We want a walking robot for the autumn toy range: a battery warrior for children from three to eight who like the window-box robots but get bored when they only roll. It has to walk with legs that visibly swing, light up, play a tune, and fire soft suction darts of about 1 g from one arm. Three darts go in the box. Plan on 100,000 a year. It ships in our standard window box, 265 high, 215 wide and 115 deep, with a card liner, and should stay under 450 g with batteries so a small child can carry it.

On fresh cells it should cross a metre of hard floor in about half a minute. Supply is 4.5 V from AA cells, as in the rest of the range. Keep it to 2 W while it walks and plays, and get 4 hours from a set. A dart should fly at least 0.8 m, and the launcher mustn't work with pencils, nails or whatever else a child pokes in. Children will hold the legs while it's walking and wind the arms round and round; neither may break it. For ASTM F963, anything a child can grip has to take a 67 N pull for ten seconds, along it and across it, and a 0.45 N·m twist.

Ex-works cost should be under 5 dollars with darts, without cells. We're a plastics moulder with hand assembly. Moulds should open straight; side slides are slow and dear, so use them only where there is really no other way. The line has screwdrivers and small bench presses, and nobody with time for fiddly adjustment.

---

## What has to be carried, and by what

The box sets the outside. I take 210 mm of height, which leaves 55 mm for the liner and the three darts. The working load is small: 380 g is 3.7 N, and rubber on a hard floor grips with about 3 N. Abuse is what sizes the structure: 67 N is 18 times the robot's weight, and pulled sideways on a hand it bends the elbow and shoulder.

## Legs that swing without balancing

| Way of walking | Result at this size |
|---|---|
| True steps, one foot lifted | Each foot stops about 4 mm short of the centre line, so one foot cannot hold the robot. It needs a second motion to shift the weight |
| Driven wheels, legs for show | Cheap, but it rolls |
| Legs rocking in opposition, one-way wheels in the feet | Both feet stay down; one motor does it |

The third wins, and the 5 dollar aim settles it: one motor and one gear train. The foot pushed back locks on its ratchets while the other rolls ahead.

A crank of 3 mm throw works a slotted lever 25 mm above the hip: asin(3/25) = 6.9° each way. The ankle, 74 mm below, moves ±8.9 mm, so one turn gives 35.6 mm. Each 14 mm wheel has 14 teeth, 3.1 mm of travel apiece. Losing a whole tooth twice a turn leaves 29 mm.

## One small motor and a clutch

A 130-size motor gives 0.9 mN·m at 9,000 rpm. Four spur stages of module 0.5 (8:28, 10:30, 10:30, 10:32) make 100.8:1, so the crank turns at 89 rpm. At 66 % efficiency it has 0.9 × 100.8 × 0.66 = 60 mN·m. At mid-stroke with the pin nearest the hip, the ankle moves 74 × 3/22 = 10.1 mm per radian of crank, so that is 0.060 / 0.0101 = 5.9 N at the soles, about twice what the tyres can grip.

Held legs are the harder case. The stalled motor draws 1.0 A against 0.35 A, so it would give about 60 × 1.0 / 0.35 = 170 mN·m, or 57 N on one 3 mm crank. A resettable fuse needs time to warm, so it is only the second line of defence. The first is a clutch: the output gear is loose on its shaft, and a spring presses its face teeth into a greased collar. The spring gives 11.6 N seated and 14.2 N as the teeth ride over. I estimate slip at 0.06 to 0.09 N·m.

If the child forces a leg, its lever meets a cheek on the gearbox at 7.4°, half a degree past the crank's own travel. From there on the cheek carries the load, not the crank pin.

## Flat soles under an upright body

With rigid ankles, 6.9° of swing would lift one end of a 50 mm wheelbase by 6 mm. With free ankles the robot would fold up. So each leg hides a link parallel to it, from a second rod in the gearbox to the foot, 8.5 mm ahead of the leg's pivots.

Over so short a base, bearing play shows as lean. The hip and ankle bores therefore stand 0.1 mm off their pins, against the load, so that the weight brings the legs to their true length.

## Cells in the back, no wires in the limbs

Cells in the legs would need leads across the hips, bent 1.5 times a second: over 21,000 times in 4 hours. Instead three AA cells lie across the back in a bay 54.6 wide and 44.6 high, behind a door with a captive screw. Rails hold a reversed cell off its contact.

The gearbox stands ahead of them with the motor across its top. The leads are 28 AWG and stay in the back shell, on the gearbox and in the neck and head. Five plugs reach the board; none goes to the chest shell or a limb. The arms can therefore turn all round with no stop to break. An O-ring of 14 × 1.5, squeezed 13 % in each shoulder, holds the pose.

## A launcher that refuses pencils and nails

A motor-cocked launcher would need drive through the shoulder, so the child cocks it with the dart. The dart's tail wedges in a plunger and pushes it back 17.4 mm until a trigger hooks its fin. The 0.25 N/mm spring goes from 2.9 to 20.3 mm of compression: 5.1 N, and ½ × 0.25 × (20.3² − 2.9²) = 50 mJ.

A round nozzle for a 5 mm dart would also take a 5 mm nail. The dart is therefore a cross of thin ribs and the nozzle a cross-shaped slot with 1.2 mm arms. The largest rod that passes is 1.2 × √2 = 1.7 mm. The plunger has no floor, so such a wire runs on into the spring and is not struck.

## Pieces and how they are made

| Pieces | Material | Process |
|---|---|---|
| Body, head, limbs, fist, muzzle, trim, gearbox | ABS | Injection moulded, mostly 1.6 mm walls |
| Visor, chest window, shoulder inserts | Smoked PC | Injection moulded |
| Gears, cranks, links, wheels, pawls, plunger, trigger | Acetal | Injection moulded |
| Clutch collar | PA6 | Injection moulded |
| Tyres | Natural rubber | Moulded |
| Darts | PP shaft, TPE cup | Cup moulded over the shaft |
| Shaft, rods, pins, axles | Cold-heading steel, nickel plated | Cut and pointed on a header |
| Springs | Spring steel | Coiled |
| Battery contacts | Brass, nickel plated | Stamped |
| Sound board | FR4 | Etched and assembled |

At 100,000 a year moulds pay for themselves, provided they open straight. Head, torso, armour, forearms and legs are therefore half shells, whose bearings lie in the seam or run along the draw. The foot cover is the exception: its ankle bore lies across the draw and takes two slides. An open fork in the sole, like the link's, might spare them; that has to be worked out before tooling. Blue and silver trim are separate pieces, so they can be sprayed before assembly.

Motor, speaker, switch, LEDs, connectors, O-rings and screws are bought. Twenty-eight screws are one size, 2.3 × 8, so the line needs few drivers.

## Building it and opening it again

1. Stack gears and clutch in the gear case, close it, then press on the second crank and the motor.
2. Build each foot with its link, close the leg over it, and push both legs onto the rods.
3. Close the forearms over launcher or fist, then the armour over the upper arms.
4. Lay gearbox, legs and board into the back shell. Plug in while everything is open, lay in arms and head, and screw on the chest.

Crush ribs locate the motor, so nobody adjusts the first gear mesh. But trim, visor and inserts are staked hot, leads and cell springs soldered and the visor lamp glued, which is more than screwdrivers and presses can do. Whether the line can take that on is a question for the buyer. One screw opens the battery door. Of the five that close the torso, four lie under the cells, so the batteries come out first.

## Check against the brief

| Target | Verdict |
|---|---|
| Box 265 × 215 × 115 | Met: about 210 high, 183 wide, 85 deep |
| Under 450 g | Met on estimate: 380 g with cells |
| A metre in about 30 s, fresh cells | Met on paper: 29 mm × 1.49 turns/s = 43 mm/s, 23 s |
| Light and tune | Not shown: lamps, speaker and board are drawn, but the board's circuit is only outlined in notes and there is no tune yet; both have to be worked out |
| 4.5 V, 2 W walking and playing | Met on estimate: 0.3 A, 1.35 W. A slipping clutch draws 0.6 A, 2.7 W |
| 4 hours | To be tested: needs 1.2 Ah, within an alkaline AA |
| Dart 0.8 m | To be tested; estimate 1 to 2 m |
| No improvised missiles | Met for pencils, nails and other round rods: over 1.7 mm they stay out, thinner ones are not struck. Missed for stiff flat strips 4 to 5.3 mm wide and under 1.2 mm thick, which pass the slot and could cock the plunger. The launcher needs a lock that holds plunger and trigger until ribs stand in both slots of the cross; a strip fills only one. Whether the lock finds room in the muzzle, and how much it slows the dart, has to be checked |
| Held legs, wound arms | Clutch slip to be tested; shoulders have no stop |
| 67 N pull | Missed on estimate: the shoulder socket yields at about 65 N sideways, the neck flange at about 62 N. A leg pulled sideways at the ankle puts 67 N × 74 mm = 5.0 N·m on the 4 mm hip rod, about 790 MPa, and bends it. The dart cup's grip on its barb has yet to be worked out and pulled |
| 0.45 N·m twist | To be tested; rod and link should hold about 1.2 N·m at the foot. Missed on estimate at the muzzle: its keel puts about 70 N on 1.3 mm² of a rib, over ABS's yield, so that rib must be thicker |
| Under 5 dollars | Not costed; pieces, board and hand assembly must be priced before tooling. One motor, one main screw size and moulds that open straight, all but the foot cover's, serve it |

The pull is the real weakness. The elbow and the upper arm's tail also yield locally before the socket does, and a hand may keep a set of up to 6 mm. That is the price of thin half shells, and it needs a pull test before tooling is released. Before that test, socket, neck flange, elbow and tail must all be thickened or ribbed; how far has to be worked out, until each takes the 67 N, and it will use some of the 70 g in hand. The hip rod must be thicker or of harder steel. Bearing play also leaves a backward lean of about 1.3°; the robot should then tip at a slope of about 10.8° with its arms forward, and sooner with them turned back; how much sooner I still have to work out.

The model that follows still has a launcher without that lock, and the weak shoulders, arms, neck, hip rod and muzzle rib. I won't release it until all are put right.

design.py (build123d, millimetres) builds the pieces and their assembly, and ends with product, the parts list, where each made piece names the folder of its shop programs. Its other words: bodies: what moves as one, the first standing still; joins: how the copies of a body hold; joints: a tree, each at 0 in the pose drawn; after: joints that move first; holds_by: the pair that keeps a setting, or hand, or load; stops: copies that meet at the end of a range; loops: pins that close a linkage; couples: gears, screws, belts and cables; followers: pushed along until they touch; rolls: how it runs on the floor; springs: their two ends; cables: drawn only; order: each copy with the way it comes from, and how far; show: about six seconds of the product at work; along: threaded on before the wire is fixed; beside: lies by the product; yearly: how many are made in a year; spec: the ratings, loads, sizes and flows of such a product; drives: what moves each axis; tools: tool points with their payload. Part 1 of 3:

FILE: design.py
"""Super Warrior: a battery toy robot that walks on ratchet wheels, lights up, plays a tune and fires suction darts."""
import math
from bisect import bisect
from functools import cache
from itertools import accumulate

from build123d import *


# Every moulding is drawn with its mould opening along Z; side 1 is the half above the seam, side -1 the one below.
# Rows of a skin: (y, x0, x1, z0, z1, fullness). Corners of an outline: (x, y) or (x, y, radius).


def rect(x0, x1, y0, y1, r=0):
    return [(x0, y0, r), (x1, y0, r), (x1, y1, r), (x0, y1, r)]


def both(corners):
    """A symmetric outline from its +X half."""
    return [*corners, *((-c[0], *c[1:]) for c in corners[::-1] if c[0])]


# ---------------------------------------------------------------- sizes
WALL, RIB, GUIDE, SKIN_DRAFT, RIB_DRAFT = 1.6, 1.0, 1.3, 1.5, 0.6
HIP_Z, ANKLE_Z, LEG_X = 100, 26, 28
EAR_Z, SHOULDER_Z, SHOULDER_X = 190, 155, 35
SCREW_D, SCREW_L, PILOT_D, PILOT_DEPTH = 2.3, 8, 1.8, 9  # thread-forming pan-head screws
BOSS_D, SPIGOT_D, SPIGOT, WELL_D, WELL_WALL, SEAT_Z = 4.6, 4.2, 1.0, 4.8, 1.1, 2.6

STUD_D, STUD_PAD = 2.0, 4.6  # studs that are staked hot
PIN_CHAMFER, ROD_CHAMFER, LEAD_IN = 0.2, 0.5, 1.0
PRESS, LIGHT_PRESS, SLIP, PLAY = 0.08, 0.02, 0.15, 0.2  # on a diameter: two press fits on steel, a seat's clearance, and running clearance

# Head: X across, Y up from the ear axis, Z forward
HEAD = (None, ((-16, -14.2, 14.2, -14.4, 15.4, 2.2), (-12, -16.6, 16.6, -17, 17.4, 2.2), (-6.5, -18.8, 18.8, -19, 18.6, 2.2), (19.4, -19.6, 19.6, -20, 18.8, 2.1)), (19, 0))
HELMET_RIM = -15
VISOR = both([(2.9, -9.3, 0.6), (4.1, -10.7, 0.6), (9, -9.6, 12), (14.6, -6, 5), (16.1, 1.5, 20), (15.4, 7, 3.5), (7, 8.4, 30)])
EAR = [(0, 14), (9.2, 14), (9.2, 18, 0.6), (7.2, 19.2), (6.9, 22.2, 3), (4.1, 24), (3.5, 26.6, 2.2), (0, 26.8)]
EAR_ROOM = [(0, 12), (5.7, 12), (5.3, 21.3, 1.5), (2.4, 22.7), (1.9, 24.9, 0.8), (0, 25.1)]
NECK = [(0, -20.15), (12.4, -19.7, 2.2), (13.3, -15), (13.3, -14.5), (0, -14.5)]
CHIN, CHIN_BARS = both([(3.8, -18, 1.2), (3.9, -10.9, 1), (2.8, -9.6, 0.6)]), (-12.4, -14.2, -16)
CROWN = both([(4, 13.4, 9), (10.4, 16, 4), (10.4, 26)])
CREST = {1: both([(2, 15.4, 3), (4.2, 16.8, 2), (4.2, 26)]), -1: both([(2, 19, 3), (4.2, 19.6, 2), (4.2, 26)])}
CREST_BOSS, TEMPLE, TEMPLE_Z = both([(1.7, 16.1, 1.2), (2.9, 17.4, 1), (1.7, 18.8, 1.2)]), rect(12.6, 25, 3, 12.2), 5.6
NECK_KEY, NECK_FLANGE, NECK_END = (7, 5), (10.5, -22.3), -24  # half width and depth; half width and top; underside
HEAD_SCREW, VISOR_PEGS, VISOR_RIM, TAB = (0, 12), ((-6.5, 10.6), (6.5, 10.6), (0, -12.2)), 5, 1.3
HEAD_LAMP_Z, LAMP_FLANGE = -5, 5.8  # 5 mm lamp

# Gearbox: X rearward, Y up from the hip axis, Z towards the robot's left
MODULE, SHIFT, BACKLASH, MESH_GAP = 0.5, 0.4, 0.04, 0.1
STAGES = ((8, 28), (10, 30), (10, 30), (10, 32))  # pinion and wheel, from the motor down: 100.8 to 1
STAGE_ANGLES = (52, 128, 52, 127)  # from each wheel to the pinion that drives it
CRANK_Y, THROW = 25, 3
WHEEL_Z, FACE, PINION_L, GEAR_HUB, MOTOR_PINION_L, PINION_COLLAR = (5.4, 3.0, 0.6, -3.0), 2.0, 3.8, 0.4, 4, (5.4, 1)
OUTPUT_FACE, DOGS, DOG_H, DOG_R, DOG_FLANK = 2.5, 6, 0.6, (2.8, 4.8), 50
CASE_HALF, CASE_WALL, CASE_BACK, CASE_FRONT, TUB_TOP = 9.5, 1.4, 10.9, -16.2, 48.9
CASE_LOW = [(CASE_FRONT, 29, 4), (-13.8, 22, 4), (-13.8, -6.5, 3), (5, -6.5, 3), (CASE_BACK, 5, 4)]
CASE = [*CASE_LOW, (CASE_BACK, 62, 3), (7, 65.4, 3), (-9, 65.4, 3), (CASE_FRONT, 56, 4)]
TUB = [*CASE_LOW, (CASE_BACK, TUB_TOP), (CASE_FRONT, TUB_TOP)]
CASE_SCREWS = ((-4, 9.5), (-13.6, 41.5), (-14.8, 56.5))
CASE_KEYS, KEY_W, KEY_H = ((CASE_BACK, 23), (CASE_BACK, 51), (CASE_FRONT, 28.5 + 3)), 5, 2.4  # notches that take the torso's lugs
MOTOR_D, MOTOR_FLATS, MOTOR_L, MOTOR_Z, MOTOR_SHAFT, CRADLE_L = 20, 15, 25, -1.6, 9.5, 14  # size 130 can
MOTOR_BOSS, MOTOR_TAGS, TAG_Z = 6.15, (-4.5, 4.5), -23
CRUSH_RIBS, CRUSH_R = ((MOTOR_D / 2, 0), (-4.5, MOTOR_FLATS / 2), (4.5, MOTOR_FLATS / 2)), 0.6  # where they grip the can, each with its opposite
THIN_PIN, THICK_PIN, GEAR_PIN_L, SHORT_PIN_L, SHAFT_L, HIP_ROD_L, LINK_ROD_L, ANKLE_PIN_L = 2, 3, 17, 11, 21, 68, 64, 45
SHORT_PIN_Z, PIN_BOSS, ROD_D = 5, 4.0, 4  # the short pin's middle: it ends clear of the motor
SHAFT_FLAT, SHAFT_PRESS = 1.0, 0.06  # from the crankshaft's axis to its flat; interference of cranks and collar
LINK_OFFSET = (-8.5, -2)  # from hip to link rod, and from ankle to the link's foot
CRANK_HUB_D, CRANK_Z, CRANK_D, CRANK_PIN_D = 6, (6.6, 9.7, 11.4, 14.2), 10.4, 3.6  # hub's end, disc, disc, pin's end
CLUTCH_SPRING = dict(wire=0.6, outer=4.5, active_coils=5, free_length=9.8, fitted_length=CRANK_Z[0] - WHEEL_Z[3] - OUTPUT_FACE)
HIP_STOP, CHEEK_Z = 7.4, 12.6  # degrees at which a lever meets a cheek on the gearbox, half a degree past the crank's dead centre; the cheek's top
LAMP_Y, LAMP_SEAT, LAMP_HOLDER = 47, 20.4, 3.2  # the 3 mm chest lamp is shut in the gearbox's seam: height, how far ahead its flange stands, half the holder's width
LEAD_HOOK = [(-15.6, 33.4), (-19.2, 33.4, 0.8), (-19.2, 37.6, 0.4), (-17.3, 37.6), (-17.3, 36.8), (-18.2, 36.5), (-18.2, 34.4), (-15.6, 34.4)]  # it keeps the speaker's leads off the levers

# Left leg: X rearward, Y up from the hip axis, Z outward from the seam
LEG = (None, ((-86, -22.4, 23.2, -22.4, 22.6, 3.2), (-68, -22, 22.8, -22.2, 22.4, 3.2), (-58, -20, 21, -20, 19.8, 3), (-48, -17.2, 18.2, -16.8, 16, 2.8), (-36, -16, 16.2, -15.4, 13.2, 2.6),
              (-20, -16.2, 16.2, -16, 12.2, 2.6), (-10, -16, 15.8, -16, 11, 2.7), (10.8, -15.2, 14.8, -16, 10, 2.8)), (14, 0.1))
KNEE_GUARD = (None, ((-48, -17.7, 18.7, -17.3, 16.5, 2.8), (-43, -17.9, 18.1, -16.7, 15.3, 2.7), (-37.4, -19, 18.2, -17.2, 15.2, 2.6), (-35.6, -18.2, 17.8, -17.2, 15, 2.6), (-33.4, -15.6, 15.8, -15, 12.7, 2.6)), None)
ANKLE = (0, ANKLE_Z - HIP_Z)
SETTLE = PLAY / 2  # the bores that carry the weight at hip and ankle stand off their pins by this, so that the robot is upright once their play is taken up
HIP_BORE, ANKLE_BORE = (0, SETTLE), (0, ANKLE[1] - SETTLE)
SKIRT = [(-32, -61), (-20.6, -61.4, 5), (-11.6, -71.6, 8), (-10, -84, 9), (10, -84, 9), (11, -72, 8), (18, -64, 9), (32, -63.6), (32, -95), (-32, -95)]
THIGH_BAND = [(-25, -14), (-12, -14.2, 4), (-7, -19.4, 4), (7, -19.4, 4), (12, -14.6, 4), (25, -14.6), (25, -36.5), (-25, -36.5)]
SHIN_LINE, CUFF_LINE = -47, -56.4
SHIN_PLATE = [(-8.4, -36.4, 2), (8.4, -36.4, 2), (10, -48, 20), (15.4, -62, 4), (8, -70), (-8, -70), (-15.4, -62, 4), (-10, -48, 20)]
THIGH_PAD, PAD_VENTS = [(-4.6, -14.6, 1), (4.6, -14.6, 1), (4.6, 3.4, 2), (-4.6, 3.4, 2)], (-11, -6.4, -1.8)
KNEE, KNEE_CAPS, ANKLE_CAP = (0, -26.5), {1: 16.4, -1: 19.4}, 24.8
KNEE_HOLLOW, ANKLE_HOLLOW = (-43, -36.6), 14  # behind the knee guard, from and to; across, behind the ankle cap
LEVER_FLANK, LEVER_Z = ((8, 3), (4.4, 19.2)), (-16.3, -14.1)
LEVER = both([(7.6, -4.4, 2), *LEVER_FLANK, (4.3, CRANK_Y + THROW + 4.8, 3.6)])
LEVER_PAD = both([(7.5, -4.2, 2), LEVER_FLANK[0], (*LEVER_FLANK[1], 0.6)])  # it stiffens the lever and keeps the leg off the gearbox
LEG_SCREWS = ((-13.6, -50), (8.6, -10), (13.6, -53))
LINK_T, LINK_W, LINK_SET, LINK_PEG_D, LINK_HUB = 3, 6, 2.3, 3.6, (7, 7.2)  # the hub's diameter and length
LINK_GUIDES = (-7.45, -33)  # ribs beside the link: under its hub, and half-way down

# Foot: X across, Y rearward from the ankle, Z up from the rim
FOOT_RIM = 1.5
FOOT = ((20, 0.3), ((-49.5, -23.2, 23.2, -5, 29, 2.7), (-25, -23, 23, -5, 30.6, 2.7), (-18, -21.8, 21.8, -5, 33.4, 2.8), (-9, -20.2, 20.2, -5, 37.2, 3), (4, -20, 20, -5, 37.2, 3),
                    (33, -20, 20, -5, 32, 2.7)), (16, 0.4))  # the heel
TOE_CAP = both([(30, -60), (30, -16), (19.6, -16), (19, -23, 8), (12, -29, 14)])
INSTEP = both([(10.6, -24.6, 12), (16.2, -19, 6), (16.2, -13)])
TOE_GROOVES, GROOVE_X, GROOVE_BOW = ((-47.3, -46.1), (-42.8, -41.2)), 11, 1.4
WHEELS_Y, WHEEL_D, TYRE_W, TYRE_SEAT, PAWL_REACH = (-27, 23), 14, 5, 10, 10.5
AXLE_L, AXLE_Z, FRAME_X, FRAME_Y, FRAME_T = 16, WHEEL_D / 2 - FOOT_RIM, 5.6, (-41, 27), 1.2
RATCHET_TEETH, RATCHET_R, RATCHET_Z, HOOK_ANGLE, PAWL_LIFT = 14, (4.5, 5.5), (2.5, 5.2), 112, 12.5
FOOT_SCREWS, FOOT_SEAM = ((13.4, -31), (-13.4, 9)), 5
LINK_FOOT = (LINK_OFFSET[0], ANKLE_Z + LINK_OFFSET[1] - FOOT_RIM)

# Left shoulder armour and upper arm: X outward from the torso's socket, Y up from the shoulder axis, Z forward
ARMOUR = ((6, 0.6), ((-23.2, 0.6, 14.6, -13, 13, 3.2), (-10, 0.3, 19, -14.6, 14.6, 3.7), (0, 0.3, 21, -15.2, 15.2, 3.8), (19.2, 0.3, 22.4, -15.2, 15.2, 3.6)), (10, 0.68))
ARMOUR_RIDGE, ARMOUR_TOE = [(7.4, 15.4, 1), (14.6, 15.4, 1), (16, 30), (6.4, 30)], [(4.6, -16.4, 1), (11.6, -16.4, 1), (10.6, -22, 1), (4.6, -22, 1)]
ARMOUR_WING, WING_Z = rect(15.4, 30, -11, 15.2), 12.4
INSERT = [(8.6, -10, 1.6), (13.6, -6.4, 2.4), (17.6, 7.6, 3), (14.6, 12, 4), (8.6, 12.9, 8), (3.2, 10.8, 3), (3.4, -6.2, 2.4)]
INSERT_Z, INSERT_PEGS, INSERT_CROWN = (15, 16.5, 18), ((7.6, 8), (8.6, -4)), (9.8, 2)  # floor, rim, crown
INSERT_BARS = (rect(5.6, 14.6, 5.6, 9.6, 1.6), rect(5.8, 13.2, 0.2, 4.2, 1.4), rect(6, 11.8, -5.2, -1.2, 1.4))
JOURNAL_D, JOURNAL_BORE, JOURNAL_FLANGE, FLANGE_X = 16.4, 10, 22, (-3.5, -5.9)
JOURNAL_BACKING = rect(-2, 3.1, -11.2, 12.6)  # the wall is thicker behind the journal
FRICTION_RING, RING_X, RING_GROOVE = (14, 1.5), -1.8, 2  # O-ring 14 x 1.5 in a groove of the journal, squeezed 13 % in the torso's bore
ARMOUR_SCREWS, INSERT_SEAT = ((8, -15), (13.2, 5)), 12.8  # their bosses pass through the upper arm's tail
ARM_TAIL, TAIL_T = [(8, 10, 4), (18, 10, 3), (20.4, 0), (17.2, -5.6), (12.3, -13, 6), (11.9, -19.4, 3.6), (3.8, -19.4, 3.6), (3.8, -7, 8)], 4  # shut in the armour
UPPER_ARM = (None, ((-17.2, 25, 36.6, -5, 10.6, 2.6), (-12, 22.6, 33.8, -5, 10.6, 2.6), (-5, 18, 29.8, -5, 10.8, 2.6), (9.4, 11.4, 24.6, -5, 10.8, 2.6)), (6, 0.2))
ELBOW, NECK_W, NECK_DEEP, NECK_GROOVE, NECK_L = (31.2, -18, 4.8), 10.4, 9.6, (-3.7, -6.2, 1.2), 8.2  # the neck in the forearm
ARM_WALL, NECK_POCKET = 2.6, (2, 6.2)  # the pocket's width and depth
ARM_CHANNEL, ARM_RIB, HEAD_POCKETS = -5.6, -9.6, ((19.6, 3.4, 6.6), (22, -2, 6.6), (16.8, -0.8, 4.6))  # the coring behind: the channel's top, a rib across it, round pockets and their depths
STRUT = (-11.4, 4.4, 19.1)  # height, thickness, inner end

# Forearms: X towards the top, Y along the forearm from its rear tip, Z towards the robot's left
FIST_ARM = ((20, 0), ((0, -18.6, 18.6, -16, 19.6, 2.1), (29, -18, 18, -15.8, 18.8, 2.1), (38, -16.6, 16.6, -15.4, 17, 2.1), (47.5, -14.7, 14.7, -14.7, 14.7, 2.1)), None)
GUN_ARM = ((20, 0), ((0, -17.4, 18.6, -19.6, 15, 2.1), (29, -17.2, 18, -18.8, 15, 2.1), (38, -16.2, 16.6, -17, 15, 2.1), (47.5, -14.7, 14.7, -14.7, 14.9, 2.1)), None)
WRIST, ELBOW_IN_ARM, FIST_AIM, GUN_AIM = 46, (11.4, 4.2), (37, 8), (27, -27)  # aim: degrees down, and to the left
CUFF_D, CUFF_TOP = 17, 1.2
FOREARM_SCREWS = {1: ((-2, 13), (-2, 32)), -1: ((-5.5, 6.6), (-11, 33))}  # left and right
TOP_PLATES = ((0.8, both([(0, 10.6), (9, 11.2), (10.4, 26.4), (12.6, 29.6), (11.4, 41.8), (0, 42.2)])), (1.7, both([(0, 20.4), (9, 23.4), (10, 33), (7.6, 41), (0, 41.4)])))  # height, and outline from above
SIDE_SCALE = [(9, 15, 2), (5, 27, 1), (7, 36, 1), (-5, 37.6, 3), (-9, 16, 3)]
WRIST_PAD, TOP_SLOTS = [(4, 35, 0.8), (2.4, 40.6, 0.8), (-3.4, 40, 0.8), (-2.4, 34.4, 0.8)], (35.4, 38)
GUN_PLATE, GUN_PAD = [(24, 10.6), (11, 12, 5), (1, 29, 6), (-24, 33), (-24, 10.6)], [(6, 36, 0.8), (2, 42.6, 0.8), (-5, 41, 0.8), (-2, 35, 0.8)]
GUARD = [(15, 10.6), (20.6, 13, 1), (21.2, 24, 3), (17, 36, 1), (14, 36)]

# Fist, muzzle and plunger: Y towards the top, Z along the forearm from the wrist
FIST, FIST_L, FINGER_LINES = rect(-10.2, 10.2, -11, 10.2, 3.4), 19, (-5.8, -0.4, 5)
THUMB, THUMB_BALL = [(-3.2, 8), (-3, 13.2, 2.4), (3, 13.2, 2.4), (3.2, 8)], [(0, 8), (0, 12.8), (7.4, 11.4, 2), (8, 8)]
WRIST_FLANGE = (-3.3, -1.9)
MUZZLE_R, MUZZLE_L, NOZZLE, FLUTES = (11.8, 8.6), 10.5, (3.9, 16), 8
DART_D, DART_RIB, DART_COLLAR, DART_L, CUP_D = 5, 0.9, 0.9, 50, 13.6  # the shaft is a cross of two ribs
KEY_L, BORE_D = 5, 5.6  # the nozzle's cross-shaped slot passes no rod over 1.7, and the bore behind it
BARB = ((1.3, 0), (1.3, 2.6), (1.6, 2.6), (1, 4.4), (0, 4.4))
BARREL_END, BARREL_R, CHAMBER_R, FIN_Z = -34.2, 5.9, 4.05, 3.3
PLUNGER_L, PLUNGER_R, STROKE, FIN_TOP, FIN_T, CATCH_LEAN = 19.5, 3.92, 18, 7.35, 1.5, 13
PLUNGER_NOSE, DART_SOCKET, PLUNGER_BORE, SPRING_SEAT = (7.2, 0.9), (4.8, 2.4, 6), 4, -3.4  # across and high; across its floor, deep and taper
CHAMBER_END = FIN_Z + PLUNGER_NOSE[1]
TRIGGER_PIVOT, TRIGGER_T, TRIGGER_SWING, COCKED = (8.3, 24.5), 3, 18, 17.4
CATCH_SEAT, SHELF_X = 18, (6.1, 7.3)
LAUNCH_SPRING = dict(wire=0.45, outer=5.2, active_coils=15, free_length=37, fitted_length=round(FIN_Z + SPRING_SEAT - BARREL_END, 1))
CATCH_SPRING = dict(wire=0.3, outer=3.4, active_coils=6, free_length=8.5, fitted_length=6)
TRIGGER_BACK = ((SHELF_X[1] + CATCH_SPRING["fitted_length"], 16), (23.6, 16.6))

# Torso: X across, Y up from the hip axis, Z forward
TORSO = ((9, 0.5), ((-15.4, -17, 17, -16, 18.5, 2.8), (1, -25.6, 25.6, -19, 20, 3), (10, -28.8, 28.8, -19, 20, 3), (17, -29.6, 29.6, -19, 19.8, 3), (23, -30.2, 30.2, -19, 20.6, 3),
                    (31, -31.8, 31.8, -20, 23, 3), (41, -33, 33, -21, 24.4, 3), (70, -32.6, 32.6, -21, 24.2, 3)), (21, 0.85))
SHOULDER_Y, SOCKET_R, SOCKET_X, CROTCH_X = SHOULDER_Z - HIP_Z, 17, SHOULDER_X - 0.2, 11.4
HIP_NOTCH = [(CROTCH_X - 4.6, -17), (CROTCH_X, -12.6, 4), (CROTCH_X, -2.3, 3), (36, 16.6), (45, 16.6), (45, -26), (CROTCH_X - 4.6, -26)]
HIP_HOLLOW = (None, ((-9, 11.9, 42, -17.6, 17.6, 3), (12.2, 11.6, 40, -17, 17, 3)), (15, 0.2))  # room for the thigh's swing
PLATE_PROUD, TRIM_PROUD = 1.5, 1.2
CHEST_FRAME = both([(11.8, 33.3, 2), (17, 56.4, 2.2), (12, 57.6), (13.2, 69.6)])
BREAST = both([(15.3, 23.3, 1), (22.6, 32.6, 6), (31, 41.4, 3), (31, 55, 8), (25.6, 67, 6), (25.6, 76)])
FLANK, COLLAR_RIDGE = [(16.2, 23, 0.5), (21.8, 30.4, 0.5), (25.4, 29, 1), (27.6, 18.6, 1), (20.2, 17, 0.5)], [(13.7, 69), (13.7, 73.2, 0.6), (25, 71.8, 0.6), (25, 69)]
WINDOW, WINDOW_Z = both([(0, 36.2, 1.2), (14.4, 54, 1.4)]), (24.8, 25.9, 27.6)  # seat, top of the flange, bezel
WAIST = both([(8.4, 9), (8.4, 11.8, 0.5), (11, 14.5, 1), (19.6, 16.3, 0.4), (15.1, 23.1, 0.6)])
BELT_WING = [(8.9, -8), (36, 6), (36, 17.4), (19.8, 15.9), (11.2, 14.1, 1), (8.9, 11.4)]
BELT_EYES = ([(9.6, 1, 0.4), (18.6, 4.9, 0.4), (18.6, 7, 0.4), (9.6, 4.4, 0.4)], [(19.7, 5.9, 0.4), (24.4, 9.8, 3), (26.2, 13.4, 0.3), (19.7, 9.4, 0.4)])
BELT_PAD = [(9.4, 8.4, 0.4), (19.4, 10.6, 3), (21.4, 12.6, 0.4), (11.2, 11.8, 0.6), (9.4, 10.6, 0.4)]
BUCKLE, BUCKLE_Z = both([(6.4, -3.6, 2.5), (8.6, -1.4, 3), (8.6, 10.4, 3), (6.6, 12.5, 2.5)]), 24.4
GROIN, GROIN_EYE = both([(5.6, -14, 2), (8.2, -2)]), both([(5.2, -7.6, 1), (6.2, -2.5)])
FRAME_STUDS, BELT_STUDS = ((-8.4, 37, 21.2), (8.4, 37, 21.2), (-6, 61.4, 15.1), (6, 61.4, 15.1)), ((-11, 19.6, 17.2), (11, 19.6, 17.2), (0, 4, 17.8))  # z: the seat of the head
SHELF_Y = {1: 14.8, -1: 13.9}
TORSO_SCREWS = ((-23.4, 17.3), (23.4, 17.3), (-23.4, 44.6), (23.4, 56.8), (0, -10.3))
CELL_D, CELL_L, CELL_PITCH, BAY_Y, BAY_X = 14.3, 50.3, 14.6, 37.3, 27.3  # three IEC R6 (AA) cells
BAY_Z, BAY_HALF = (-11, -12.5, -27.4, -29), 22.3  # floor inside and outside, door inside and outside
CELLS_Y, CELL_HIGH = [BAY_Y + k * CELL_PITCH for k in (-1, 0, 1)], 7.25
HUMP, BAY = both([(5, 4.2, 4), (29.3, 13.2, 2), (29.3, 69.6, 8.5)]), rect(-BAY_X, BAY_X, BAY_Y - BAY_HALF, BAY_Y + BAY_HALF, 0.4)
DOOR_SCREW, DOOR_TABS, DOOR_CUP, KEEPER = (0, 10.4), (-14, 14), 2.1, (5, 0.5)
STRIP, CONTACT_W, CONTACT_H, DIMPLE = 0.3, 10, 12, (2.4, 0.5)
TAG_W, TAG_ROOT, SOLDER_TAG, LOCK_TAG = 2.6, 1.5, (-3, 6), (CELL_PITCH / 2, 4)  # tags are folded over behind the bay's floor: their place along the plate, and length
PLUS_X, CELL_WAYS = BAY_X - STRIP - DIMPLE[1], (1, -1, 1)  # the rails stand proud of the dimple, so that a cell put in backwards makes no contact
CELL_SPRING = dict(wire=0.4, outer=4.6, active_coils=3, free_length=6.8, fitted_length=round(PLUS_X + BAY_X - STRIP - CELL_L, 1))
TAG_HOLE = (1.1, 1.3)  # diameter, and from the tag's end
TERMINALS, BRIDGES = ((1, CELLS_Y[2]), (-1, CELLS_Y[0])), ((1, BAY_Y - CELL_PITCH / 2), (-1, BAY_Y + CELL_PITCH / 2))  # side and height; plus first
SWITCH, SWITCH_HOLES, SWITCH_TRAVEL = (0, 64.5, -23), 15, 3  # slide switch SS12F15
SPEAKER, SPEAKER_D, SPEAKER_RIM, SOUND_SLOTS = (22.6, 36.5, 3), 27, 2.2, (24, 27.2, 30.4, 33.6)
BOARD_AT, BOARD, BOARD_RIBS, SPEAKER_RIBS = (-17, 32, 2), (24, 30, 1.0), (23, 43.4), 8
# All sockets stand clear above the back shell's rim. J1: JST PH for cells and switch; J2 to J5: JST ZH for motor, speaker, chest and visor lamps
SOCKETS = {"J1": (2.6, -2.8), "J2": (0.6, 7.2), "J3": (6.4, 2.4), "J4": (6.4, 7.2), "J5": (0.6, 2.4)}
PH, ZH = dict(pins=3, pitch=2, body=(7.9, 4.5, 6), top=8), dict(pins=2, pitch=1.5, body=(4.5, 3.5, 4.5), top=5.4)
LEAD_D, LEAD_BEND, LEAD_FORK = 0.8, 2.5, (-28.2, 41.4)  # 28 AWG; a slotted rib holds the rear leads


# ---------------------------------------------------------------- modelling helpers
def section(y, x0, x1, high, n, base, slope):
    """Half an outline across Y, from z = base to high. n: 2 is an ellipse, 6 nearly square. It leans in by slope, the draft."""
    x, wide, rise = (x0 + x1) / 2, (x1 - x0) / 2, high - base
    lean = min(slope * abs(rise), 0.6 * wide)
    turns = [k * math.pi / 400 for k in range(401)]
    ups = [abs(math.sin(t)) ** (2 / n) if 0 < k < 400 else 0 for k, t in enumerate(turns)]
    fine = [Vector(x + (wide - lean * u) * math.copysign(abs(math.cos(t)) ** (2 / n), math.cos(t)), y, base + rise * u) for t, u in zip(turns, ups)]
    run = [0, *accumulate((b - a).length for a, b in zip(fine, fine[1:]))]
    spots = [(bisect(run, s := run[-1] * k / 12) - 1, s) for k in range(1, 12)]
    points = [fine[0], *(fine[i] + (fine[i + 1] - fine[i]) * ((s - run[i]) / (run[i + 1] - run[i])) for i, s in spots), fine[-1]]
    ways = [Vector(-lean, 0, way * rise).normalized() * (run[-1] / 12) for way in (1, -1)]
    return Wire([Edge.make_spline(points, ways, parameters=list(range(13)), scale=False), Edge.make_line(fine[-1], fine[0])])


def rounded(row, depth, keep):
    """Rows that close an end over depth: keep 0 gives a dome, 1 a barrel that keeps its width."""
    y, x0, x1, z0, z1, n = row
    x, out = (x0 + x1) / 2, []
    for f in (0.12, 0.2, 0.3, 0.4, 0.5, 0.6, 0.7, 0.8, 0.87, 0.93, 0.97, 0.99, 1):
        fx = keep + (1 - keep) * f
        out.append((y + depth * (1 - math.sqrt(1 - f * f)), x + (x0 - x) * fx, x + (x1 - x) * fx, z0 * f, z1 * f, n))
    return out


def even(rows):
    """Rows at even steps, on curves that pass through the given ones and never overshoot them."""
    steps = [math.hypot(b[0] - a[0], max(abs(v - u) for u, v in zip(a[1:5], b[1:5]))) for a, b in zip(rows, rows[1:])]
    rates = [[(v - u) / h for u, v in zip(a, b)] for a, b, h in zip(rows, rows[1:], steps)]
    slopes = [rates[0], *([2 * p * q / (p + q) if p * q > 0 else 0 for p, q in zip(a, b)] for a, b in zip(rates, rates[1:])), rates[-1]]
    out, count = [], min(max(round(sum(steps) / 4), 14), 28)
    for i in range(count):
        s, k = i * sum(steps) / (count - 1), 0
        while k < len(steps) - 1 and s > steps[k]:
            s, k = s - steps[k], k + 1
        t, h = s / steps[k], steps[k]
        out.append([(1 + 2 * t) * (1 - t) ** 2 * a + t * (1 - t) ** 2 * h * p + t * t * (3 - 2 * t) * b + t * t * (t - 1) * h * q
                    for a, b, p, q in zip(rows[k], rows[k + 1], slopes[k], slopes[k + 1])])
    return out


@cache
def half(form, side, proud=0.0):
    """One half of a skin, lofted along Y and running a little past its seam. form: (start, rows, end), an end being (depth, keep) or None if open.
    proud moves the surface out, or in if negative."""
    start, rows, end = form
    near = lambda r, k: (r[max(k - 1, 0)], r[min(k + 1, len(r) - 1)])
    slope = lambda a, b, i: (b[i] - a[i]) / (b[0] - a[0])
    rows = [(r[0], *(r[i] - proud * math.hypot(1, slope(*near(rows, k), i)) * (1 if i % 2 else -1) for i in range(1, 5)), r[5]) for k, r in enumerate(rows)]
    for way, how in ((1, start), (-1, end)):
        first, *rest = rows[::way]
        first = (first[0] - way * (proud if how else -proud), *first[1:])
        rows = ((rounded(first, way * max(how[0] + proud, 1), how[1]) if how else [first]) + rest)[::way]
    rows = even(rows)
    steep = [min(math.hypot(1, max(abs(slope(*near(rows, k), i)) for i in (1, 2))), 4) for k in range(len(rows))]
    base = -side * (0.9 - 0.15 * proud)
    return Solid.make_loft([section(*r[:3], r[4] if side > 0 else r[3], r[5], base, math.tan(math.radians(SKIN_DRAFT)) * s) for r, s in zip(rows, steep)])


def outline(corners, grow=0.0, z=0.0):
    """A closed wire through corners, rounded where they have a radius, and moved out all round by grow."""
    if sum(a[0] * b[1] - b[0] * a[1] for a, b in zip(corners, [*corners[1:], corners[0]])) < 0:
        corners = corners[::-1]
    spots, bends = [Vector(c[0], c[1], z) for c in corners], []
    for k, c in enumerate(corners):
        into, away = (spots[k] - spots[k - 1]).normalized(), (spots[(k + 1) % len(spots)] - spots[k]).normalized()
        turn = math.atan2(into.cross(away).Z, into.dot(away))
        out = (into + away).normalized().cross(Vector(0, 0, 1))
        tip, sense = spots[k] + out * (grow / math.cos(turn / 2)), math.copysign(1, turn)
        if len(c) > 2 and c[2]:
            room = 0.46 * min((spots[k] - spots[j % len(spots)]).length for j in (k - 1, k + 1)) / abs(math.tan(turn / 2))
            r = max(min(c[2], room) + sense * grow, 0.15)
            leg = r * abs(math.tan(turn / 2))
            bends.append((tip - into * leg, tip - out * (sense * r * (1 / math.cos(turn / 2) - 1)), tip + away * leg))
        else:
            bends.append((tip,))
    edges = []
    for bend, following in zip(bends, [*bends[1:], bends[0]]):
        edges += [Edge.make_three_point_arc(*bend)] if len(bend) > 1 else []
        edges.append(Edge.make_line(bend[-1], following[0]))
    return Wire(edges)


def slab(corners, z0, z1, draft=1.0, grow=0.0):
    """An outline at z0, extruded to z1. It narrows on the way by draft, or widens if that is negative."""
    shrink = abs(z1 - z0) * math.tan(math.radians(draft))
    if not draft:
        return Solid.extrude(Face(outline(corners, grow, z0)), (0, 0, z1 - z0))
    return Solid.make_loft([outline(corners, grow, z0), outline(corners, grow - shrink, z1)], ruled=True)


def flipped(corners, way):
    return [(way * c[0], *c[1:]) for c in corners]


def strip(a, b, width, r=0):
    """The outline of a bar from a to b."""
    across = (Vector(*b) - Vector(*a)).normalized().cross(Vector(0, 0, width / 2))
    return [(p[0] + way * across.X, p[1] + way * across.Y, r) for p, way in ((a, 1), (b, 1), (b, -1), (a, -1))]


def rib(a, b, z0, z1, thick=None):
    """A rib from a to b with its free edge at z0; it thickens towards its root at z1."""
    return slab(strip(a, b, thick or RIB), z0, z1, -RIB_DRAFT)


def post(at, d, z0, z1, draft=None):
    """A round post or hole of diameter d at z0, which widens towards z1."""
    draft = RIB_DRAFT if draft is None else draft
    plane, high = Plane((*at, z0), x_dir=(0.6, 0.8, 0), z_dir=(0, 0, z1 - z0)), abs(z1 - z0)
    return Solid.make_cone(d / 2, d / 2 + high * math.tan(math.radians(draft)), high, plane) if draft else Solid.make_cylinder(d / 2, high, plane)


def turned(profile, at=(0, 0, 0), along=(0, 0, 1), seam=(1, 0, 0)):
    """A body of revolution; profile: corners (radius, height) about the axis through at."""
    plane = Plane(at, x_dir=seam, z_dir=Vector(seam).cross(Vector(along)))
    return Solid.revolve(plane * Face(outline(profile)), 360, Axis(at, along))


def beside(side):
    """All that lies on one side of the seam."""
    return slab(rect(-150, 150, -150, 150), 0, side * 100, 0)


def through(corners, side, grow=0.0):
    """A cutter that trims a shell to an outline and leaves its edge with draft."""
    return slab(corners, -side * 2, side * 45, -1, grow)


def notch(corners, side, deep):
    """An opening in the rim of a shell."""
    return slab(corners, -side * 2, side * deep)


def within(solid, corners, z0, z1, draft=1.0, grow=0.0):
    """What of a solid lies inside a slab."""
    return solid - (slab(rect(-160, 160, -160, 160), -110, 110, 0) - slab(corners, z0, z1, draft, grow))


def panel(form, side, proud, corners, draft=2.0):
    """A raised plate that follows the skin."""
    return within(half(form, side, proud), corners, -side * 2, side * 45, draft)


def groove(form, side, deep, corners, draft=-2.0):
    """What a groove or recess takes out of the skin."""
    return slab(corners, -side * 2, side * 45, draft) - half(form, side, -deep)


def screw_boss(at, nut, side, reach=40):
    """Round a screw between two halves: the boss that takes its thread, or the tube that takes its head."""
    return post(at, BOSS_D if nut else WELL_D + 2 * WELL_WALL, -side * 2, side * reach)


def screw_holes(at, nut, side, deep=PILOT_DEPTH):
    """The pilot hole in a boss; or the well for the head, the hole in its floor and the socket for the boss's spigot."""
    if nut:
        return [post(at, PILOT_D - 0.15, side * deep, -side * 2)]
    return [post(at, WELL_D, side * SEAT_Z, side * 45), post(at, SCREW_D + 0.2, -side, side * (SEAT_Z + 1), 0), post(at, SPIGOT_D + SLIP, side * SPIGOT, -side, 3)]


def spigot(at, side):
    """The end of a screw boss: it locates the other half, and bears on the floor of its socket."""
    bore, r = PILOT_D / 2 + 0.03, SPIGOT_D / 2
    return turned([(bore, 0), (bore + 0.15, -SPIGOT), (r - 0.3, -SPIGOT), (r, 0.3 - SPIGOT), (r, 0)], (*at, 0), (0, 0, side))


def stud(at, root, seat, staked):
    """A stud from root down through a wall whose far face is at seat. It is moulded 1.5 d proud, and staked to a head of the same volume."""
    d, head = STUD_D, 0.46 * STUD_D
    on = lambda z: (d / 2 - 0.02 + (z - seat) * math.tan(math.radians(RIB_DRAFT)), z)
    end = [on(seat), (d, seat), (0.75 * d, seat - head)] if staked else [on(seat - 1.5 * d)]
    return turned([(0, root), on(root), *end, (0, end[-1][1])], (*at, 0))


def polar(at, length, angle):
    """The point at length from at, angle degrees from +X."""
    return (at[0] + length * math.cos(math.radians(angle)), at[1] + length * math.sin(math.radians(angle)))


def steel_pin(d, length, point=PIN_CHAMFER):
    with BuildPart() as part:
        Cylinder(d / 2, length)
        chamfer(part.edges().filter_by(GeomType.CIRCLE), point)
    return part.part


def swung(point, angle):
    """A point turned about the origin."""
    return tuple(Vector(*point).rotate(Axis.Z, angle))[:2]


def coil(spring):
    """A compression spring as fitted."""
    with BuildPart() as part:
        with BuildSketch():
            Circle(spring["outer"] / 2)
            Circle(spring["outer"] / 2 - spring["wire"], mode=Mode.SUBTRACT)
        extrude(amount=spring["fitted_length"])
    return part.part


def make_screw(d, length):
    """Pan-head thread-forming screw with a cross recess."""
    head, high, point = 1.9 * d, 0.83 * d, 0.8 * d
    with BuildPart() as part:
        add(turned([(0, -length), (0.1 * d, -length), (d / 2, point - length), (d / 2, 0), (head / 2, 0), (head / 2, 0.55 * high), (0.63 * d, high), (0, high)]))
        add([slab(rect(-a * d, a * d, -b * d, b * d), high, 0.4 * high, 8) for a, b in ((0.5, 0.12), (0.12, 0.5))], mode=Mode.SUBTRACT)
    return part.part


# ---------------------------------------------------------------- head
def head_room(side, wall):
    """The hollow of helmet, neck and ears."""
    grow = WALL - wall
    neck = [(0, NECK[0][1] + wall), (NECK[1][0] - wall, NECK[1][1] + wall, 1.2), (12.9 - wall, -14.6), (12.9 - wall, -11), (0, -11)]
    ears = [turned([(r and r + grow / 2, h + grow / 2, *k) for r, h, *k in EAR_ROOM], along=(way, 0, 0), seam=(0, 0, -side)) for way in (1, -1)]
    helmet = half(HEAD, side, -wall) - through(rect(-30, 30, -30, HELMET_RIM + wall), side)
    return helmet + [turned(neck, along=(0, 1, 0), seam=(0, 0, -side)), *ears]


def neck_passage(side):
    return slab(rect(2.6 - NECK_KEY[0], NECK_KEY[0] - 2.6, NECK_END - 2, -17), -side, side * (NECK_KEY[1] - 1.5), 2)


def lead_way():
    """The lamp's leads leave the neck rearward, over the gearbox."""
    return slab(rect(-2.6, 2.6, NECK_END - 1, NECK_END + 2.5), -7, 0, -1)


def visor_window():
    return slab(VISOR, VISOR_RIM - 1, 25, 0.6, 0.1)


def head_half(side, staked=True):
    with BuildPart() as room:
        add(head_room(side, WALL))
        stands = [screw_boss(HEAD_SCREW, side > 0, side)]
        stands += [post(at, 3.4, VISOR_RIM + TAB, 25) for at in VISOR_PEGS] if side > 0 else [post((0, 0), LAMP_FLANGE + 2.4, HEAD_LAMP_Z + 1, -25)]
        add(stands, mode=Mode.SUBTRACT)
    with BuildPart() as part:
        add(half(HEAD, side) - through(rect(-30, 30, -30, HELMET_RIM), side))
        add([turned(NECK, along=(0, 1, 0), seam=(0, 0, -side)), *(turned(EAR, along=(way, 0, 0), seam=(0, 0, -side)) for way in (1, -1))])
        add(slab(both([(NECK_FLANGE[0], NECK_END), NECK_FLANGE, (NECK_KEY[0], NECK_FLANGE[1]), (NECK_KEY[0], -19)]), -side * 0.5, side * NECK_KEY[1]))
        add(panel(HEAD, side, 0.5, CROWN))
        add(panel(HEAD, side, 1.0, CREST[side]))
        add([within(half(HEAD, side, 0.9), flipped(TEMPLE, way), -side * 2, side * TEMPLE_Z, 3) for way in (1, -1)])
        if side > 0:
            add(within(half(HEAD, side, 1.6), CREST_BOSS, 1, 20, 1))
            add(within(half(HEAD, side, 0.4), VISOR, VISOR_RIM, 30, 1, 1.7))
            add(slab(CHIN, 9, 25, 1) & turned([(0, -19), (16.6, -19), (18.2, -14), (18.9, -9), (0, -9)], along=(0, 1, 0), seam=(0, 0, -1)))
            add([slab(rect(-2.4, 2.4, y - 0.3, y + 0.3), 17.9 + (y + 13.6) * 0.22, 25, -8) for y in CHIN_BARS], mode=Mode.SUBTRACT)
        add([room.part, neck_passage(side)], mode=Mode.SUBTRACT)
        add([beside(-side), *screw_holes(HEAD_SCREW, side > 0, side)], mode=Mode.SUBTRACT)
        if side > 0:
            add(visor_window(), mode=Mode.SUBTRACT)
            add([spigot(HEAD_SCREW, side), *(stud(at, VISOR_RIM + TAB + 0.5, VISOR_RIM, staked) for at in VISOR_PEGS)])
        else:  # the lamp's socket, slotted for its wires
            add([post((0, 0), LAMP_FLANGE + SLIP, HEAD_LAMP_Z, 0, 0), post((0, 0), 4.4, -17, 0), slab(rect(-1.3, 1.3, -6, 0), -14, 0, -1), lead_way()], mode=Mode.SUBTRACT)
    return part.part


def make_head_front():
    return head_half(1)


def make_head_back():
    return head_half(-1)


def visor_room(wall):
    return within(half(HEAD, 1, -0.2 - wall), VISOR, VISOR_RIM - 1, 25, 0.6, -0.05 - wall * 0.8)


def make_visor():
    with BuildPart() as part:
        add(within(half(HEAD, 1, -0.2), VISOR, VISOR_RIM, 25, 0.6, -0.05))
        add([slab(strip((x, y * 0.65), (x, y + math.copysign(2, y)), 4.2, 1), VISOR_RIM, VISOR_RIM + TAB, 0) for x, y in VISOR_PEGS])
        add(visor_room(1.4), mode=Mode.SUBTRACT)
        add([post(at, STUD_D + SLIP, 0, 9, 0) for at in VISOR_PEGS], mode=Mode.SUBTRACT)
    return part.part


# ---------------------------------------------------------------- gearbox
def gear_train():
    """Axis and angle of motor pinion, three compound gears and output gear, set tooth into gap."""
    axes, angles = [(0, CRANK_Y)], [0.0]
    for (pinion, wheel), way in zip(STAGES[::-1], STAGE_ANGLES[::-1]):
        axes.append(polar(axes[-1], MODULE * (pinion + wheel) / 2 + MESH_GAP, way))
        angles.append(way + 180 + 180 / pinion - (angles[-1] - way) * wheel / pinion)
    return axes[::-1], angles[::-1]


GEAR_AXES, GEAR_ANGLES = gear_train()


def teeth(count):
    """The face of a spur gear with 20 degree involute teeth; pinions are shifted out and wheels in."""
    pinion, pressure = count < 17, math.radians(20)
    shift, pitch = SHIFT if pinion else -SHIFT, MODULE * count / 2
    base, root, tip = pitch * math.cos(pressure), pitch + MODULE * (shift - 1.2), pitch + MODULE * (shift + (0.85 if pinion else 1.15))
    involute = lambda r: math.tan(a := math.acos(min(base / r, 1))) - a
    thick = MODULE * (math.pi / 2 + 2 * shift * math.tan(pressure)) - BACKLASH
    flank = lambda r, k, way: polar((0, 0), r, 360 * k / count + way * math.degrees(thick / (2 * pitch) + involute(pitch) - involute(r)))
    low, edges = max(base, root + 0.1), []
    for k in range(count):
        up, down = ([flank(r, k, way) for r in (low, (low + tip) / 2, tip)] for way in (-1, 1))
        foot = lambda p: (p[0] * root / low, p[1] * root / low)
        edges += [Edge.make_line(foot(up[0]), up[0]), Edge.make_three_point_arc(*up), Edge.make_line(up[2], down[2]), Edge.make_three_point_arc(*down[::-1]),
                  Edge.make_line(down[0], foot(down[0])), Edge.make_line(foot(down[0]), foot(flank(low, k + 1, -1)))]
    return Face(Wire(edges))


def make_motor_pinion():
    with BuildPart() as part:
        extrude(teeth(STAGES[0][0]), MOTOR_PINION_L, (0, 0, 1))
        add(post((0, 0), PINION_COLLAR[0], -PINION_COLLAR[1], 0, 0))
        Hole((THIN_PIN - LIGHT_PRESS) / 2)
    return part.part


def compound_gear(stage):
    with BuildPart() as part:
        extrude(teeth(STAGES[stage][1]), FACE, (0, 0, 1))
        extrude(teeth(STAGES[stage + 1][0]), PINION_L, (0, 0, -1))
        add(post((0, 0), 4, FACE + GEAR_HUB, FACE, 0))
        Hole((THIN_PIN + PLAY / 2) / 2)
    return part.part


def make_first_gear():
    return compound_gear(0)


def make_middle_gear():
    return compound_gear(1)


def dogs(z0, z1, turn):
    """Face teeth of the slip clutch."""
    corners = lambda a: [polar((0, 0), r, a + way * 90 / DOGS) for r, way in ((DOG_R[0], -1), (DOG_R[1], -1), (DOG_R[1], 1), (DOG_R[0], 1))]
    return [slab(corners(turn + 360 * k / DOGS), z0, z1, DOG_FLANK, DOG_H * math.tan(math.radians(DOG_FLANK)) / 2 - 0.01) for k in range(DOGS)]


def make_output_gear():
    with BuildPart() as part:
        extrude(teeth(STAGES[3][1]), OUTPUT_FACE, (0, 0, 1))
        add(dogs(0, -DOG_H, 0))
        Hole((THICK_PIN + PLAY / 2) / 2)
    return part.part


def shaft_section(grow, z0, z1):
    """The crankshaft's D. Its flat lies square to the crank pins, so that two like cranks go on only half a turn apart."""
    return within(post((0, 0), THICK_PIN + 2 * grow, z0, z1, 0), rect(-THICK_PIN, SHAFT_FLAT + grow, -THICK_PIN, THICK_PIN), z0 - 1, z1 + 1, 0)


def shaft_seat(z0, z1, mouth):
    """A D bore from z0 to z1, with a lead-in at one of them."""
    return [shaft_section(-SHAFT_PRESS / 2, z0, z1), post((0, 0), 2 * SHAFT_FLAT - 0.2, mouth + (0.8 if mouth == z0 else -0.8), mouth, 48)]


def make_clutch_collar():
    """Nylon, greased, on the acetal gear. With 14 N of spring the dogs ride over at 0.06 to 0.09 N m (friction 0.1 to 0.2, the gear's drag counted); the motor gives 0.1 N m on cells run down to 3.3 V."""
    end = -CRANK_Z[0] - WHEEL_Z[3] + 0.1
    with BuildPart() as part:
        add(turned([(0, -DOG_H), (DOG_R[1] + 0.6, -DOG_H), (DOG_R[1] + 0.6, -DOG_H - 1.6), (3, -DOG_H - 1.6), (3, end), (0, end)]))
        add(dogs(-DOG_H, 0, 180 / DOGS))
        add(shaft_seat(end, -DOG_H, -DOG_H), mode=Mode.SUBTRACT)
    return part.part


def make_crank():
    hub, inner, outer, tip = CRANK_Z
    with BuildPart() as part:
        add(turned([(0, hub), (CRANK_HUB_D / 2 - 0.3, hub), (CRANK_HUB_D / 2, hub + 0.3), (CRANK_HUB_D / 2, inner), (CRANK_D / 2, inner), (CRANK_D / 2, outer), (0, outer)]))
        add(turned([(0, outer), (CRANK_PIN_D / 2, outer), (CRANK_PIN_D / 2, tip - 0.3), (CRANK_PIN_D / 2 - 0.3, tip), (0, tip)], (0, THROW, 0)))
        add(shaft_seat(hub, SHAFT_L / 2, hub), mode=Mode.SUBTRACT)
    return part.part


def motor_can(grow, z0, z1, draft, at=(0, 0)):
    """The motor's section, round with two flats."""
    round_part = post(at, MOTOR_D + 2 * grow, z0, z1, -draft)
    return within(round_part, rect(at[0] - 20, at[0] + 20, at[1] - MOTOR_FLATS / 2 - grow, at[1] + MOTOR_FLATS / 2 + grow), z0, z1, draft)


def case_room(side, wall):
    corners = CASE if side > 0 else [*CASE_LOW, (CASE_BACK, TUB_TOP - 0.6), (CASE_FRONT, TUB_TOP - 0.6)]
    return slab(corners, -side * 0.5, side * (CASE_HALF - wall), 1, -wall)


def case_keys(side):
    return [notch(rect(x - 1.7, x + 1.7, y - KEY_H / 2 - 0.1, y + KEY_H / 2 + 0.1), side, KEY_W / 2 + 0.05) for x, y in CASE_KEYS if side > 0 or y < TUB_TOP]


def hip_cheeks(side):
    """The hip's stops: a leg that is forced bears on these, and not on the crank pin."""
    root, tip = (Vector(*corner) for corner in LEVER_FLANK)
    low, high = (swung(tuple(root + (tip - root) * k)[:2], -HIP_STOP) for k in (0.3, 0.95))
    cheeks = ((1, CASE_BACK - 0.3), (-1, -CASE_LOW[1][0] - 1.8))
    return [slab(flipped([low, (back, low[1], 0.6), (back, high[1], 0.6), high], way), side * CHEEK_Z, side * (CASE_HALF - 0.2), -RIB_DRAFT) for way, back in cheeks]


def lamp_room(side):
    """In the holder: for the chest lamp's lens, flange and legs. The leads leave through the cover."""
    seat, lens = LAMP_SEAT - 0.05, (3 + SLIP) / 2
    body = turned([(0, seat), (lens + 0.4, seat), (lens + 0.4, seat + 1.1), (lens, seat + 1.1), (lens, seat + 4), (0, seat + 4)], (0, LAMP_Y, 0), (-1, 0, 0), (0, 0, -side))
    legs = lambda front, deep: slab(rect(-front, CASE_FRONT - 0.05, LAMP_Y - 1.7, LAMP_Y + 1.7), side * deep, -side, -RIB_DRAFT)
    return [body, legs(seat + 0.5, 0.3), legs(seat - 1.4, 1.4 if side > 0 else LAMP_HOLDER + 0.2)]


def crush_ribs():
    """They grip the motor's can on its flats and its round, and so set the first pair of gears."""
    out, top = CRUSH_R - PRESS / 2, MOTOR_Z - CRADLE_L
    spots = [(way * (x if y else x + out), way * (y and y + out)) for x, y in CRUSH_RIBS for way in (1, -1)]
    profile = [(0, MOTOR_Z + 0.2), (CRUSH_R, MOTOR_Z + 0.2), (CRUSH_R, top + 1.8), (0.2, top + 0.3), (0, top + 0.3)]
    return [turned(profile, (GEAR_AXES[0][0] + x, GEAR_AXES[0][1] + y, 0), seam=(0.6, 0.8, 0)) for x, y in spots]

def case_half(side):
    """Side 1 is the case, which takes the gears; side -1 its cover, which carries the motor."""
    hub_top = [z + FACE + GEAR_HUB + 0.1 for z in WHEEL_Z[:3]]
    pinion_end = [z - PINION_L - 0.15 for z in WHEEL_Z[:3]]
    with BuildPart() as room:
        add(case_room(side, CASE_WALL))
        add(slab(rect(-20, 20, -10, 3.4), side * (CASE_HALF - 3), side * 12, 0), mode=Mode.SUBTRACT)  # thick floor for the two rods
        add([screw_boss(at, side > 0, side) for at in CASE_SCREWS], mode=Mode.SUBTRACT)
        add([post(at, PIN_BOSS, z, side * 12) for at, z in zip(GEAR_AXES[1:4], hub_top if side > 0 else pinion_end) if z * side > 0], mode=Mode.SUBTRACT)
    with BuildPart() as part:
        if side > 0:
            add(slab(CASE, 0, CASE_HALF))
            add([post(at, BOSS_D, CASE_HALF, 0) for at in CASE_SCREWS[1:]])
            add(post(GEAR_AXES[1], BOSS_D, SHORT_PIN_Z + SHORT_PIN_L / 2 + 1.2, CASE_HALF - 1))
        else:
            add([slab(TUB, 0, -CASE_HALF), slab(CASE, 0, MOTOR_Z)])
            add(motor_can(1.8, 0, MOTOR_Z - CRADLE_L, 1, GEAR_AXES[0]))
            add([post(at, WELL_D + 2 * WELL_WALL, z, 0) for at, z in zip(CASE_SCREWS[1:], (-CASE_HALF, -SEAT_Z))])
            add([motor_can(PLAY / 2, MOTOR_Z, -30, -RIB_DRAFT, GEAR_AXES[0]), post(GEAR_AXES[0], MOTOR_BOSS + 0.04, -3, 1, 0)], mode=Mode.SUBTRACT)
            add(crush_ribs())
        add([*hip_cheeks(side), slab(LEAD_HOOK, 0, side * (CASE_HALF - 0.5), RIB_DRAFT)])
        add(slab(rect(-LAMP_SEAT - 2, CASE_FRONT + 0.6, LAMP_Y - LAMP_HOLDER, LAMP_Y + LAMP_HOLDER, 0.4), 0, side * LAMP_HOLDER))
        add([room.part, *case_keys(side), *lamp_room(side)], mode=Mode.SUBTRACT)
        add([hole for at in CASE_SCREWS for hole in screw_holes(at, side > 0, side, 7)], mode=Mode.SUBTRACT)
        add([spigot(at, side) for at in CASE_SCREWS] if side > 0 else post(GEAR_AXES[1], PIN_BOSS, pinion_end[0], 0))
        ends = [middle + side * (length / 2 + 0.1) for middle, length in ((SHORT_PIN_Z, SHORT_PIN_L), (0, GEAR_PIN_L), (0, GEAR_PIN_L))]
        add([post(at, THIN_PIN + (0.05 if side > 0 else PLAY / 2), z, z - side * 7.9, 0 if side > 0 else RIB_DRAFT) for at, z in zip(GEAR_AXES[1:4], ends)], mode=Mode.SUBTRACT)
        bores = ((GEAR_AXES[4], CRANK_HUB_D + PLAY), ((0, 0), ROD_D - LIGHT_PRESS), (LINK_OFFSET, ROD_D - LIGHT_PRESS))
        add([post(at, d, side * 3, side * 12, 0) for at, d in bores], mode=Mode.SUBTRACT)
    return part.part


def make_gear_case():
    return case_half(1)


def make_gear_cover():
    return case_half(-1)


def make_motor():
    with BuildPart() as part:
        add(motor_can(0, 0, -MOTOR_L, 0))
        add([post((0, 0), MOTOR_BOSS, 1.6, 0, 0), post((0, 0), 10, -MOTOR_L - 2, -MOTOR_L, 0)])
        add([slab(rect(x - 0.9, x + 0.9, MOTOR_FLATS / 2 - 1, MOTOR_FLATS / 2 + 2), TAG_Z - 0.2, TAG_Z + 0.2, 0) for x in MOTOR_TAGS])
        add([post((0, 0), THIN_PIN + 0.04, -MOTOR_L, 2, 0), post((0, 0), 13, -19, -3, 0)], mode=Mode.SUBTRACT)
    return part.part


def make_motor_rotor():
    with BuildPart() as part:
        add([post((0, 0), THIN_PIN, 0.2 - MOTOR_L, MOTOR_SHAFT, 0), post((0, 0), 12.4, -18.9, -3.1, 0)])
    return part.part


def make_motor_capacitor():
    """Ceramic disc, its leads on the motor's tags."""
    lead = MOTOR_FLATS / 2 + 1.3
    with BuildPart() as part:
        add(turned([(0, -1), (2, -1, 0.8), (2, 1, 0.8), (0, 1)], (0, lead, TAG_Z + 4), (0, 1, 0)))
        for x in MOTOR_TAGS:
            add(turned(rect(0, 0.25, 0, 4.6), (0, lead, TAG_Z + 3.5), (x / abs(x), 0, 0), (0, 1, 0)))
            add(post((x, lead), 0.6, TAG_Z + 0.2, TAG_Z + 3.9, 0))
    return part.part


def make_crankshaft():
    """Diamond-knurled in both cranks, which take the clutch spring's thrust. The crests stand no higher than the output gear's bore, which passes over one end."""
    with BuildPart() as part:
        add(steel_pin(THICK_PIN, SHAFT_L))
        add(slab(rect(SHAFT_FLAT, THICK_PIN, -THICK_PIN, THICK_PIN), -SHAFT_L, SHAFT_L, 0), mode=Mode.SUBTRACT)
    return part.part


def make_gear_pin():
    return steel_pin(THIN_PIN, GEAR_PIN_L)


def make_short_pin():
    return steel_pin(THIN_PIN, SHORT_PIN_L)


def make_hip_rod():
    """Knurled in the gearbox, like the link rod."""
    return steel_pin(ROD_D, HIP_ROD_L, ROD_CHAMFER)


def make_link_rod():
    """It bears 140 N in the link, which is 1.2 N m on the foot."""
    return steel_pin(ROD_D, LINK_ROD_L, ROD_CHAMFER)


def make_clutch_spring():
    return coil(CLUTCH_SPRING)


# ---------------------------------------------------------------- legs and feet
def lever_shadow():
    """The top of the thigh is open behind the lever, so that the core reaches it."""
    return slab(rect(-LEVER_FLANK[0][0] - 0.2, LEVER_FLANK[0][0] + 0.2, 2.6, 40), LEVER_Z[1], 2, -1)


def leg_room(side, wall):
    """The hollow of the leg, of its knee guard, and of the caps at knee and ankle."""
    grow = WALL - wall
    guard = within(half(KNEE_GUARD, side, -wall - 0.2), rect(-30, 30, *KNEE_HOLLOW), side * 25, -side * 2, -1, grow / 2 - 0.4)
    caps = [post(KNEE, 10.6 - 2 * wall, side * (KNEE_CAPS[side] - 0.4 - wall), 0, 3), post(ANKLE, ANKLE_HOLLOW + grow, side * (ANKLE_CAP - 0.3 - wall), side * 12, 3)]
    return half(LEG, side, -wall) + [guard, *caps]


def link_way(width, z0, z1):
    """A slot in which something of that width on the link rod stays while the leg swings."""
    a, b = (Vector(*swung(LINK_OFFSET, way * HIP_STOP)) for way in (1, -1))
    along = (b - a).normalized() * (width / 2)
    return slab(strip(tuple(a - along)[:2], tuple(b + along)[:2], width, 0.46 * width), z0, z1, -RIB_DRAFT)


def link_guides(side):
    """Ribs that keep the link in the leg's middle plane. In the inner half they also nest its hub, so that the rod finds it in the closed leg."""
    (x, y), top = LINK_OFFSET, side * (LINK_T / 2 + 0.3)
    ribs = [rib((-20, level), (-3, level), top, side * 30) for level in LINK_GUIDES]
    if side < 0:
        ribs += [rib((0.2 * x, 0.2 * y), (2 * x, 2 * y), top, -30), rib((x - 0.9, y), (x - 0.9, 12), top, -30)]
    return [guide - link_way(LINK_HUB[0] + PLAY, side * 16, 0) for guide in ribs]
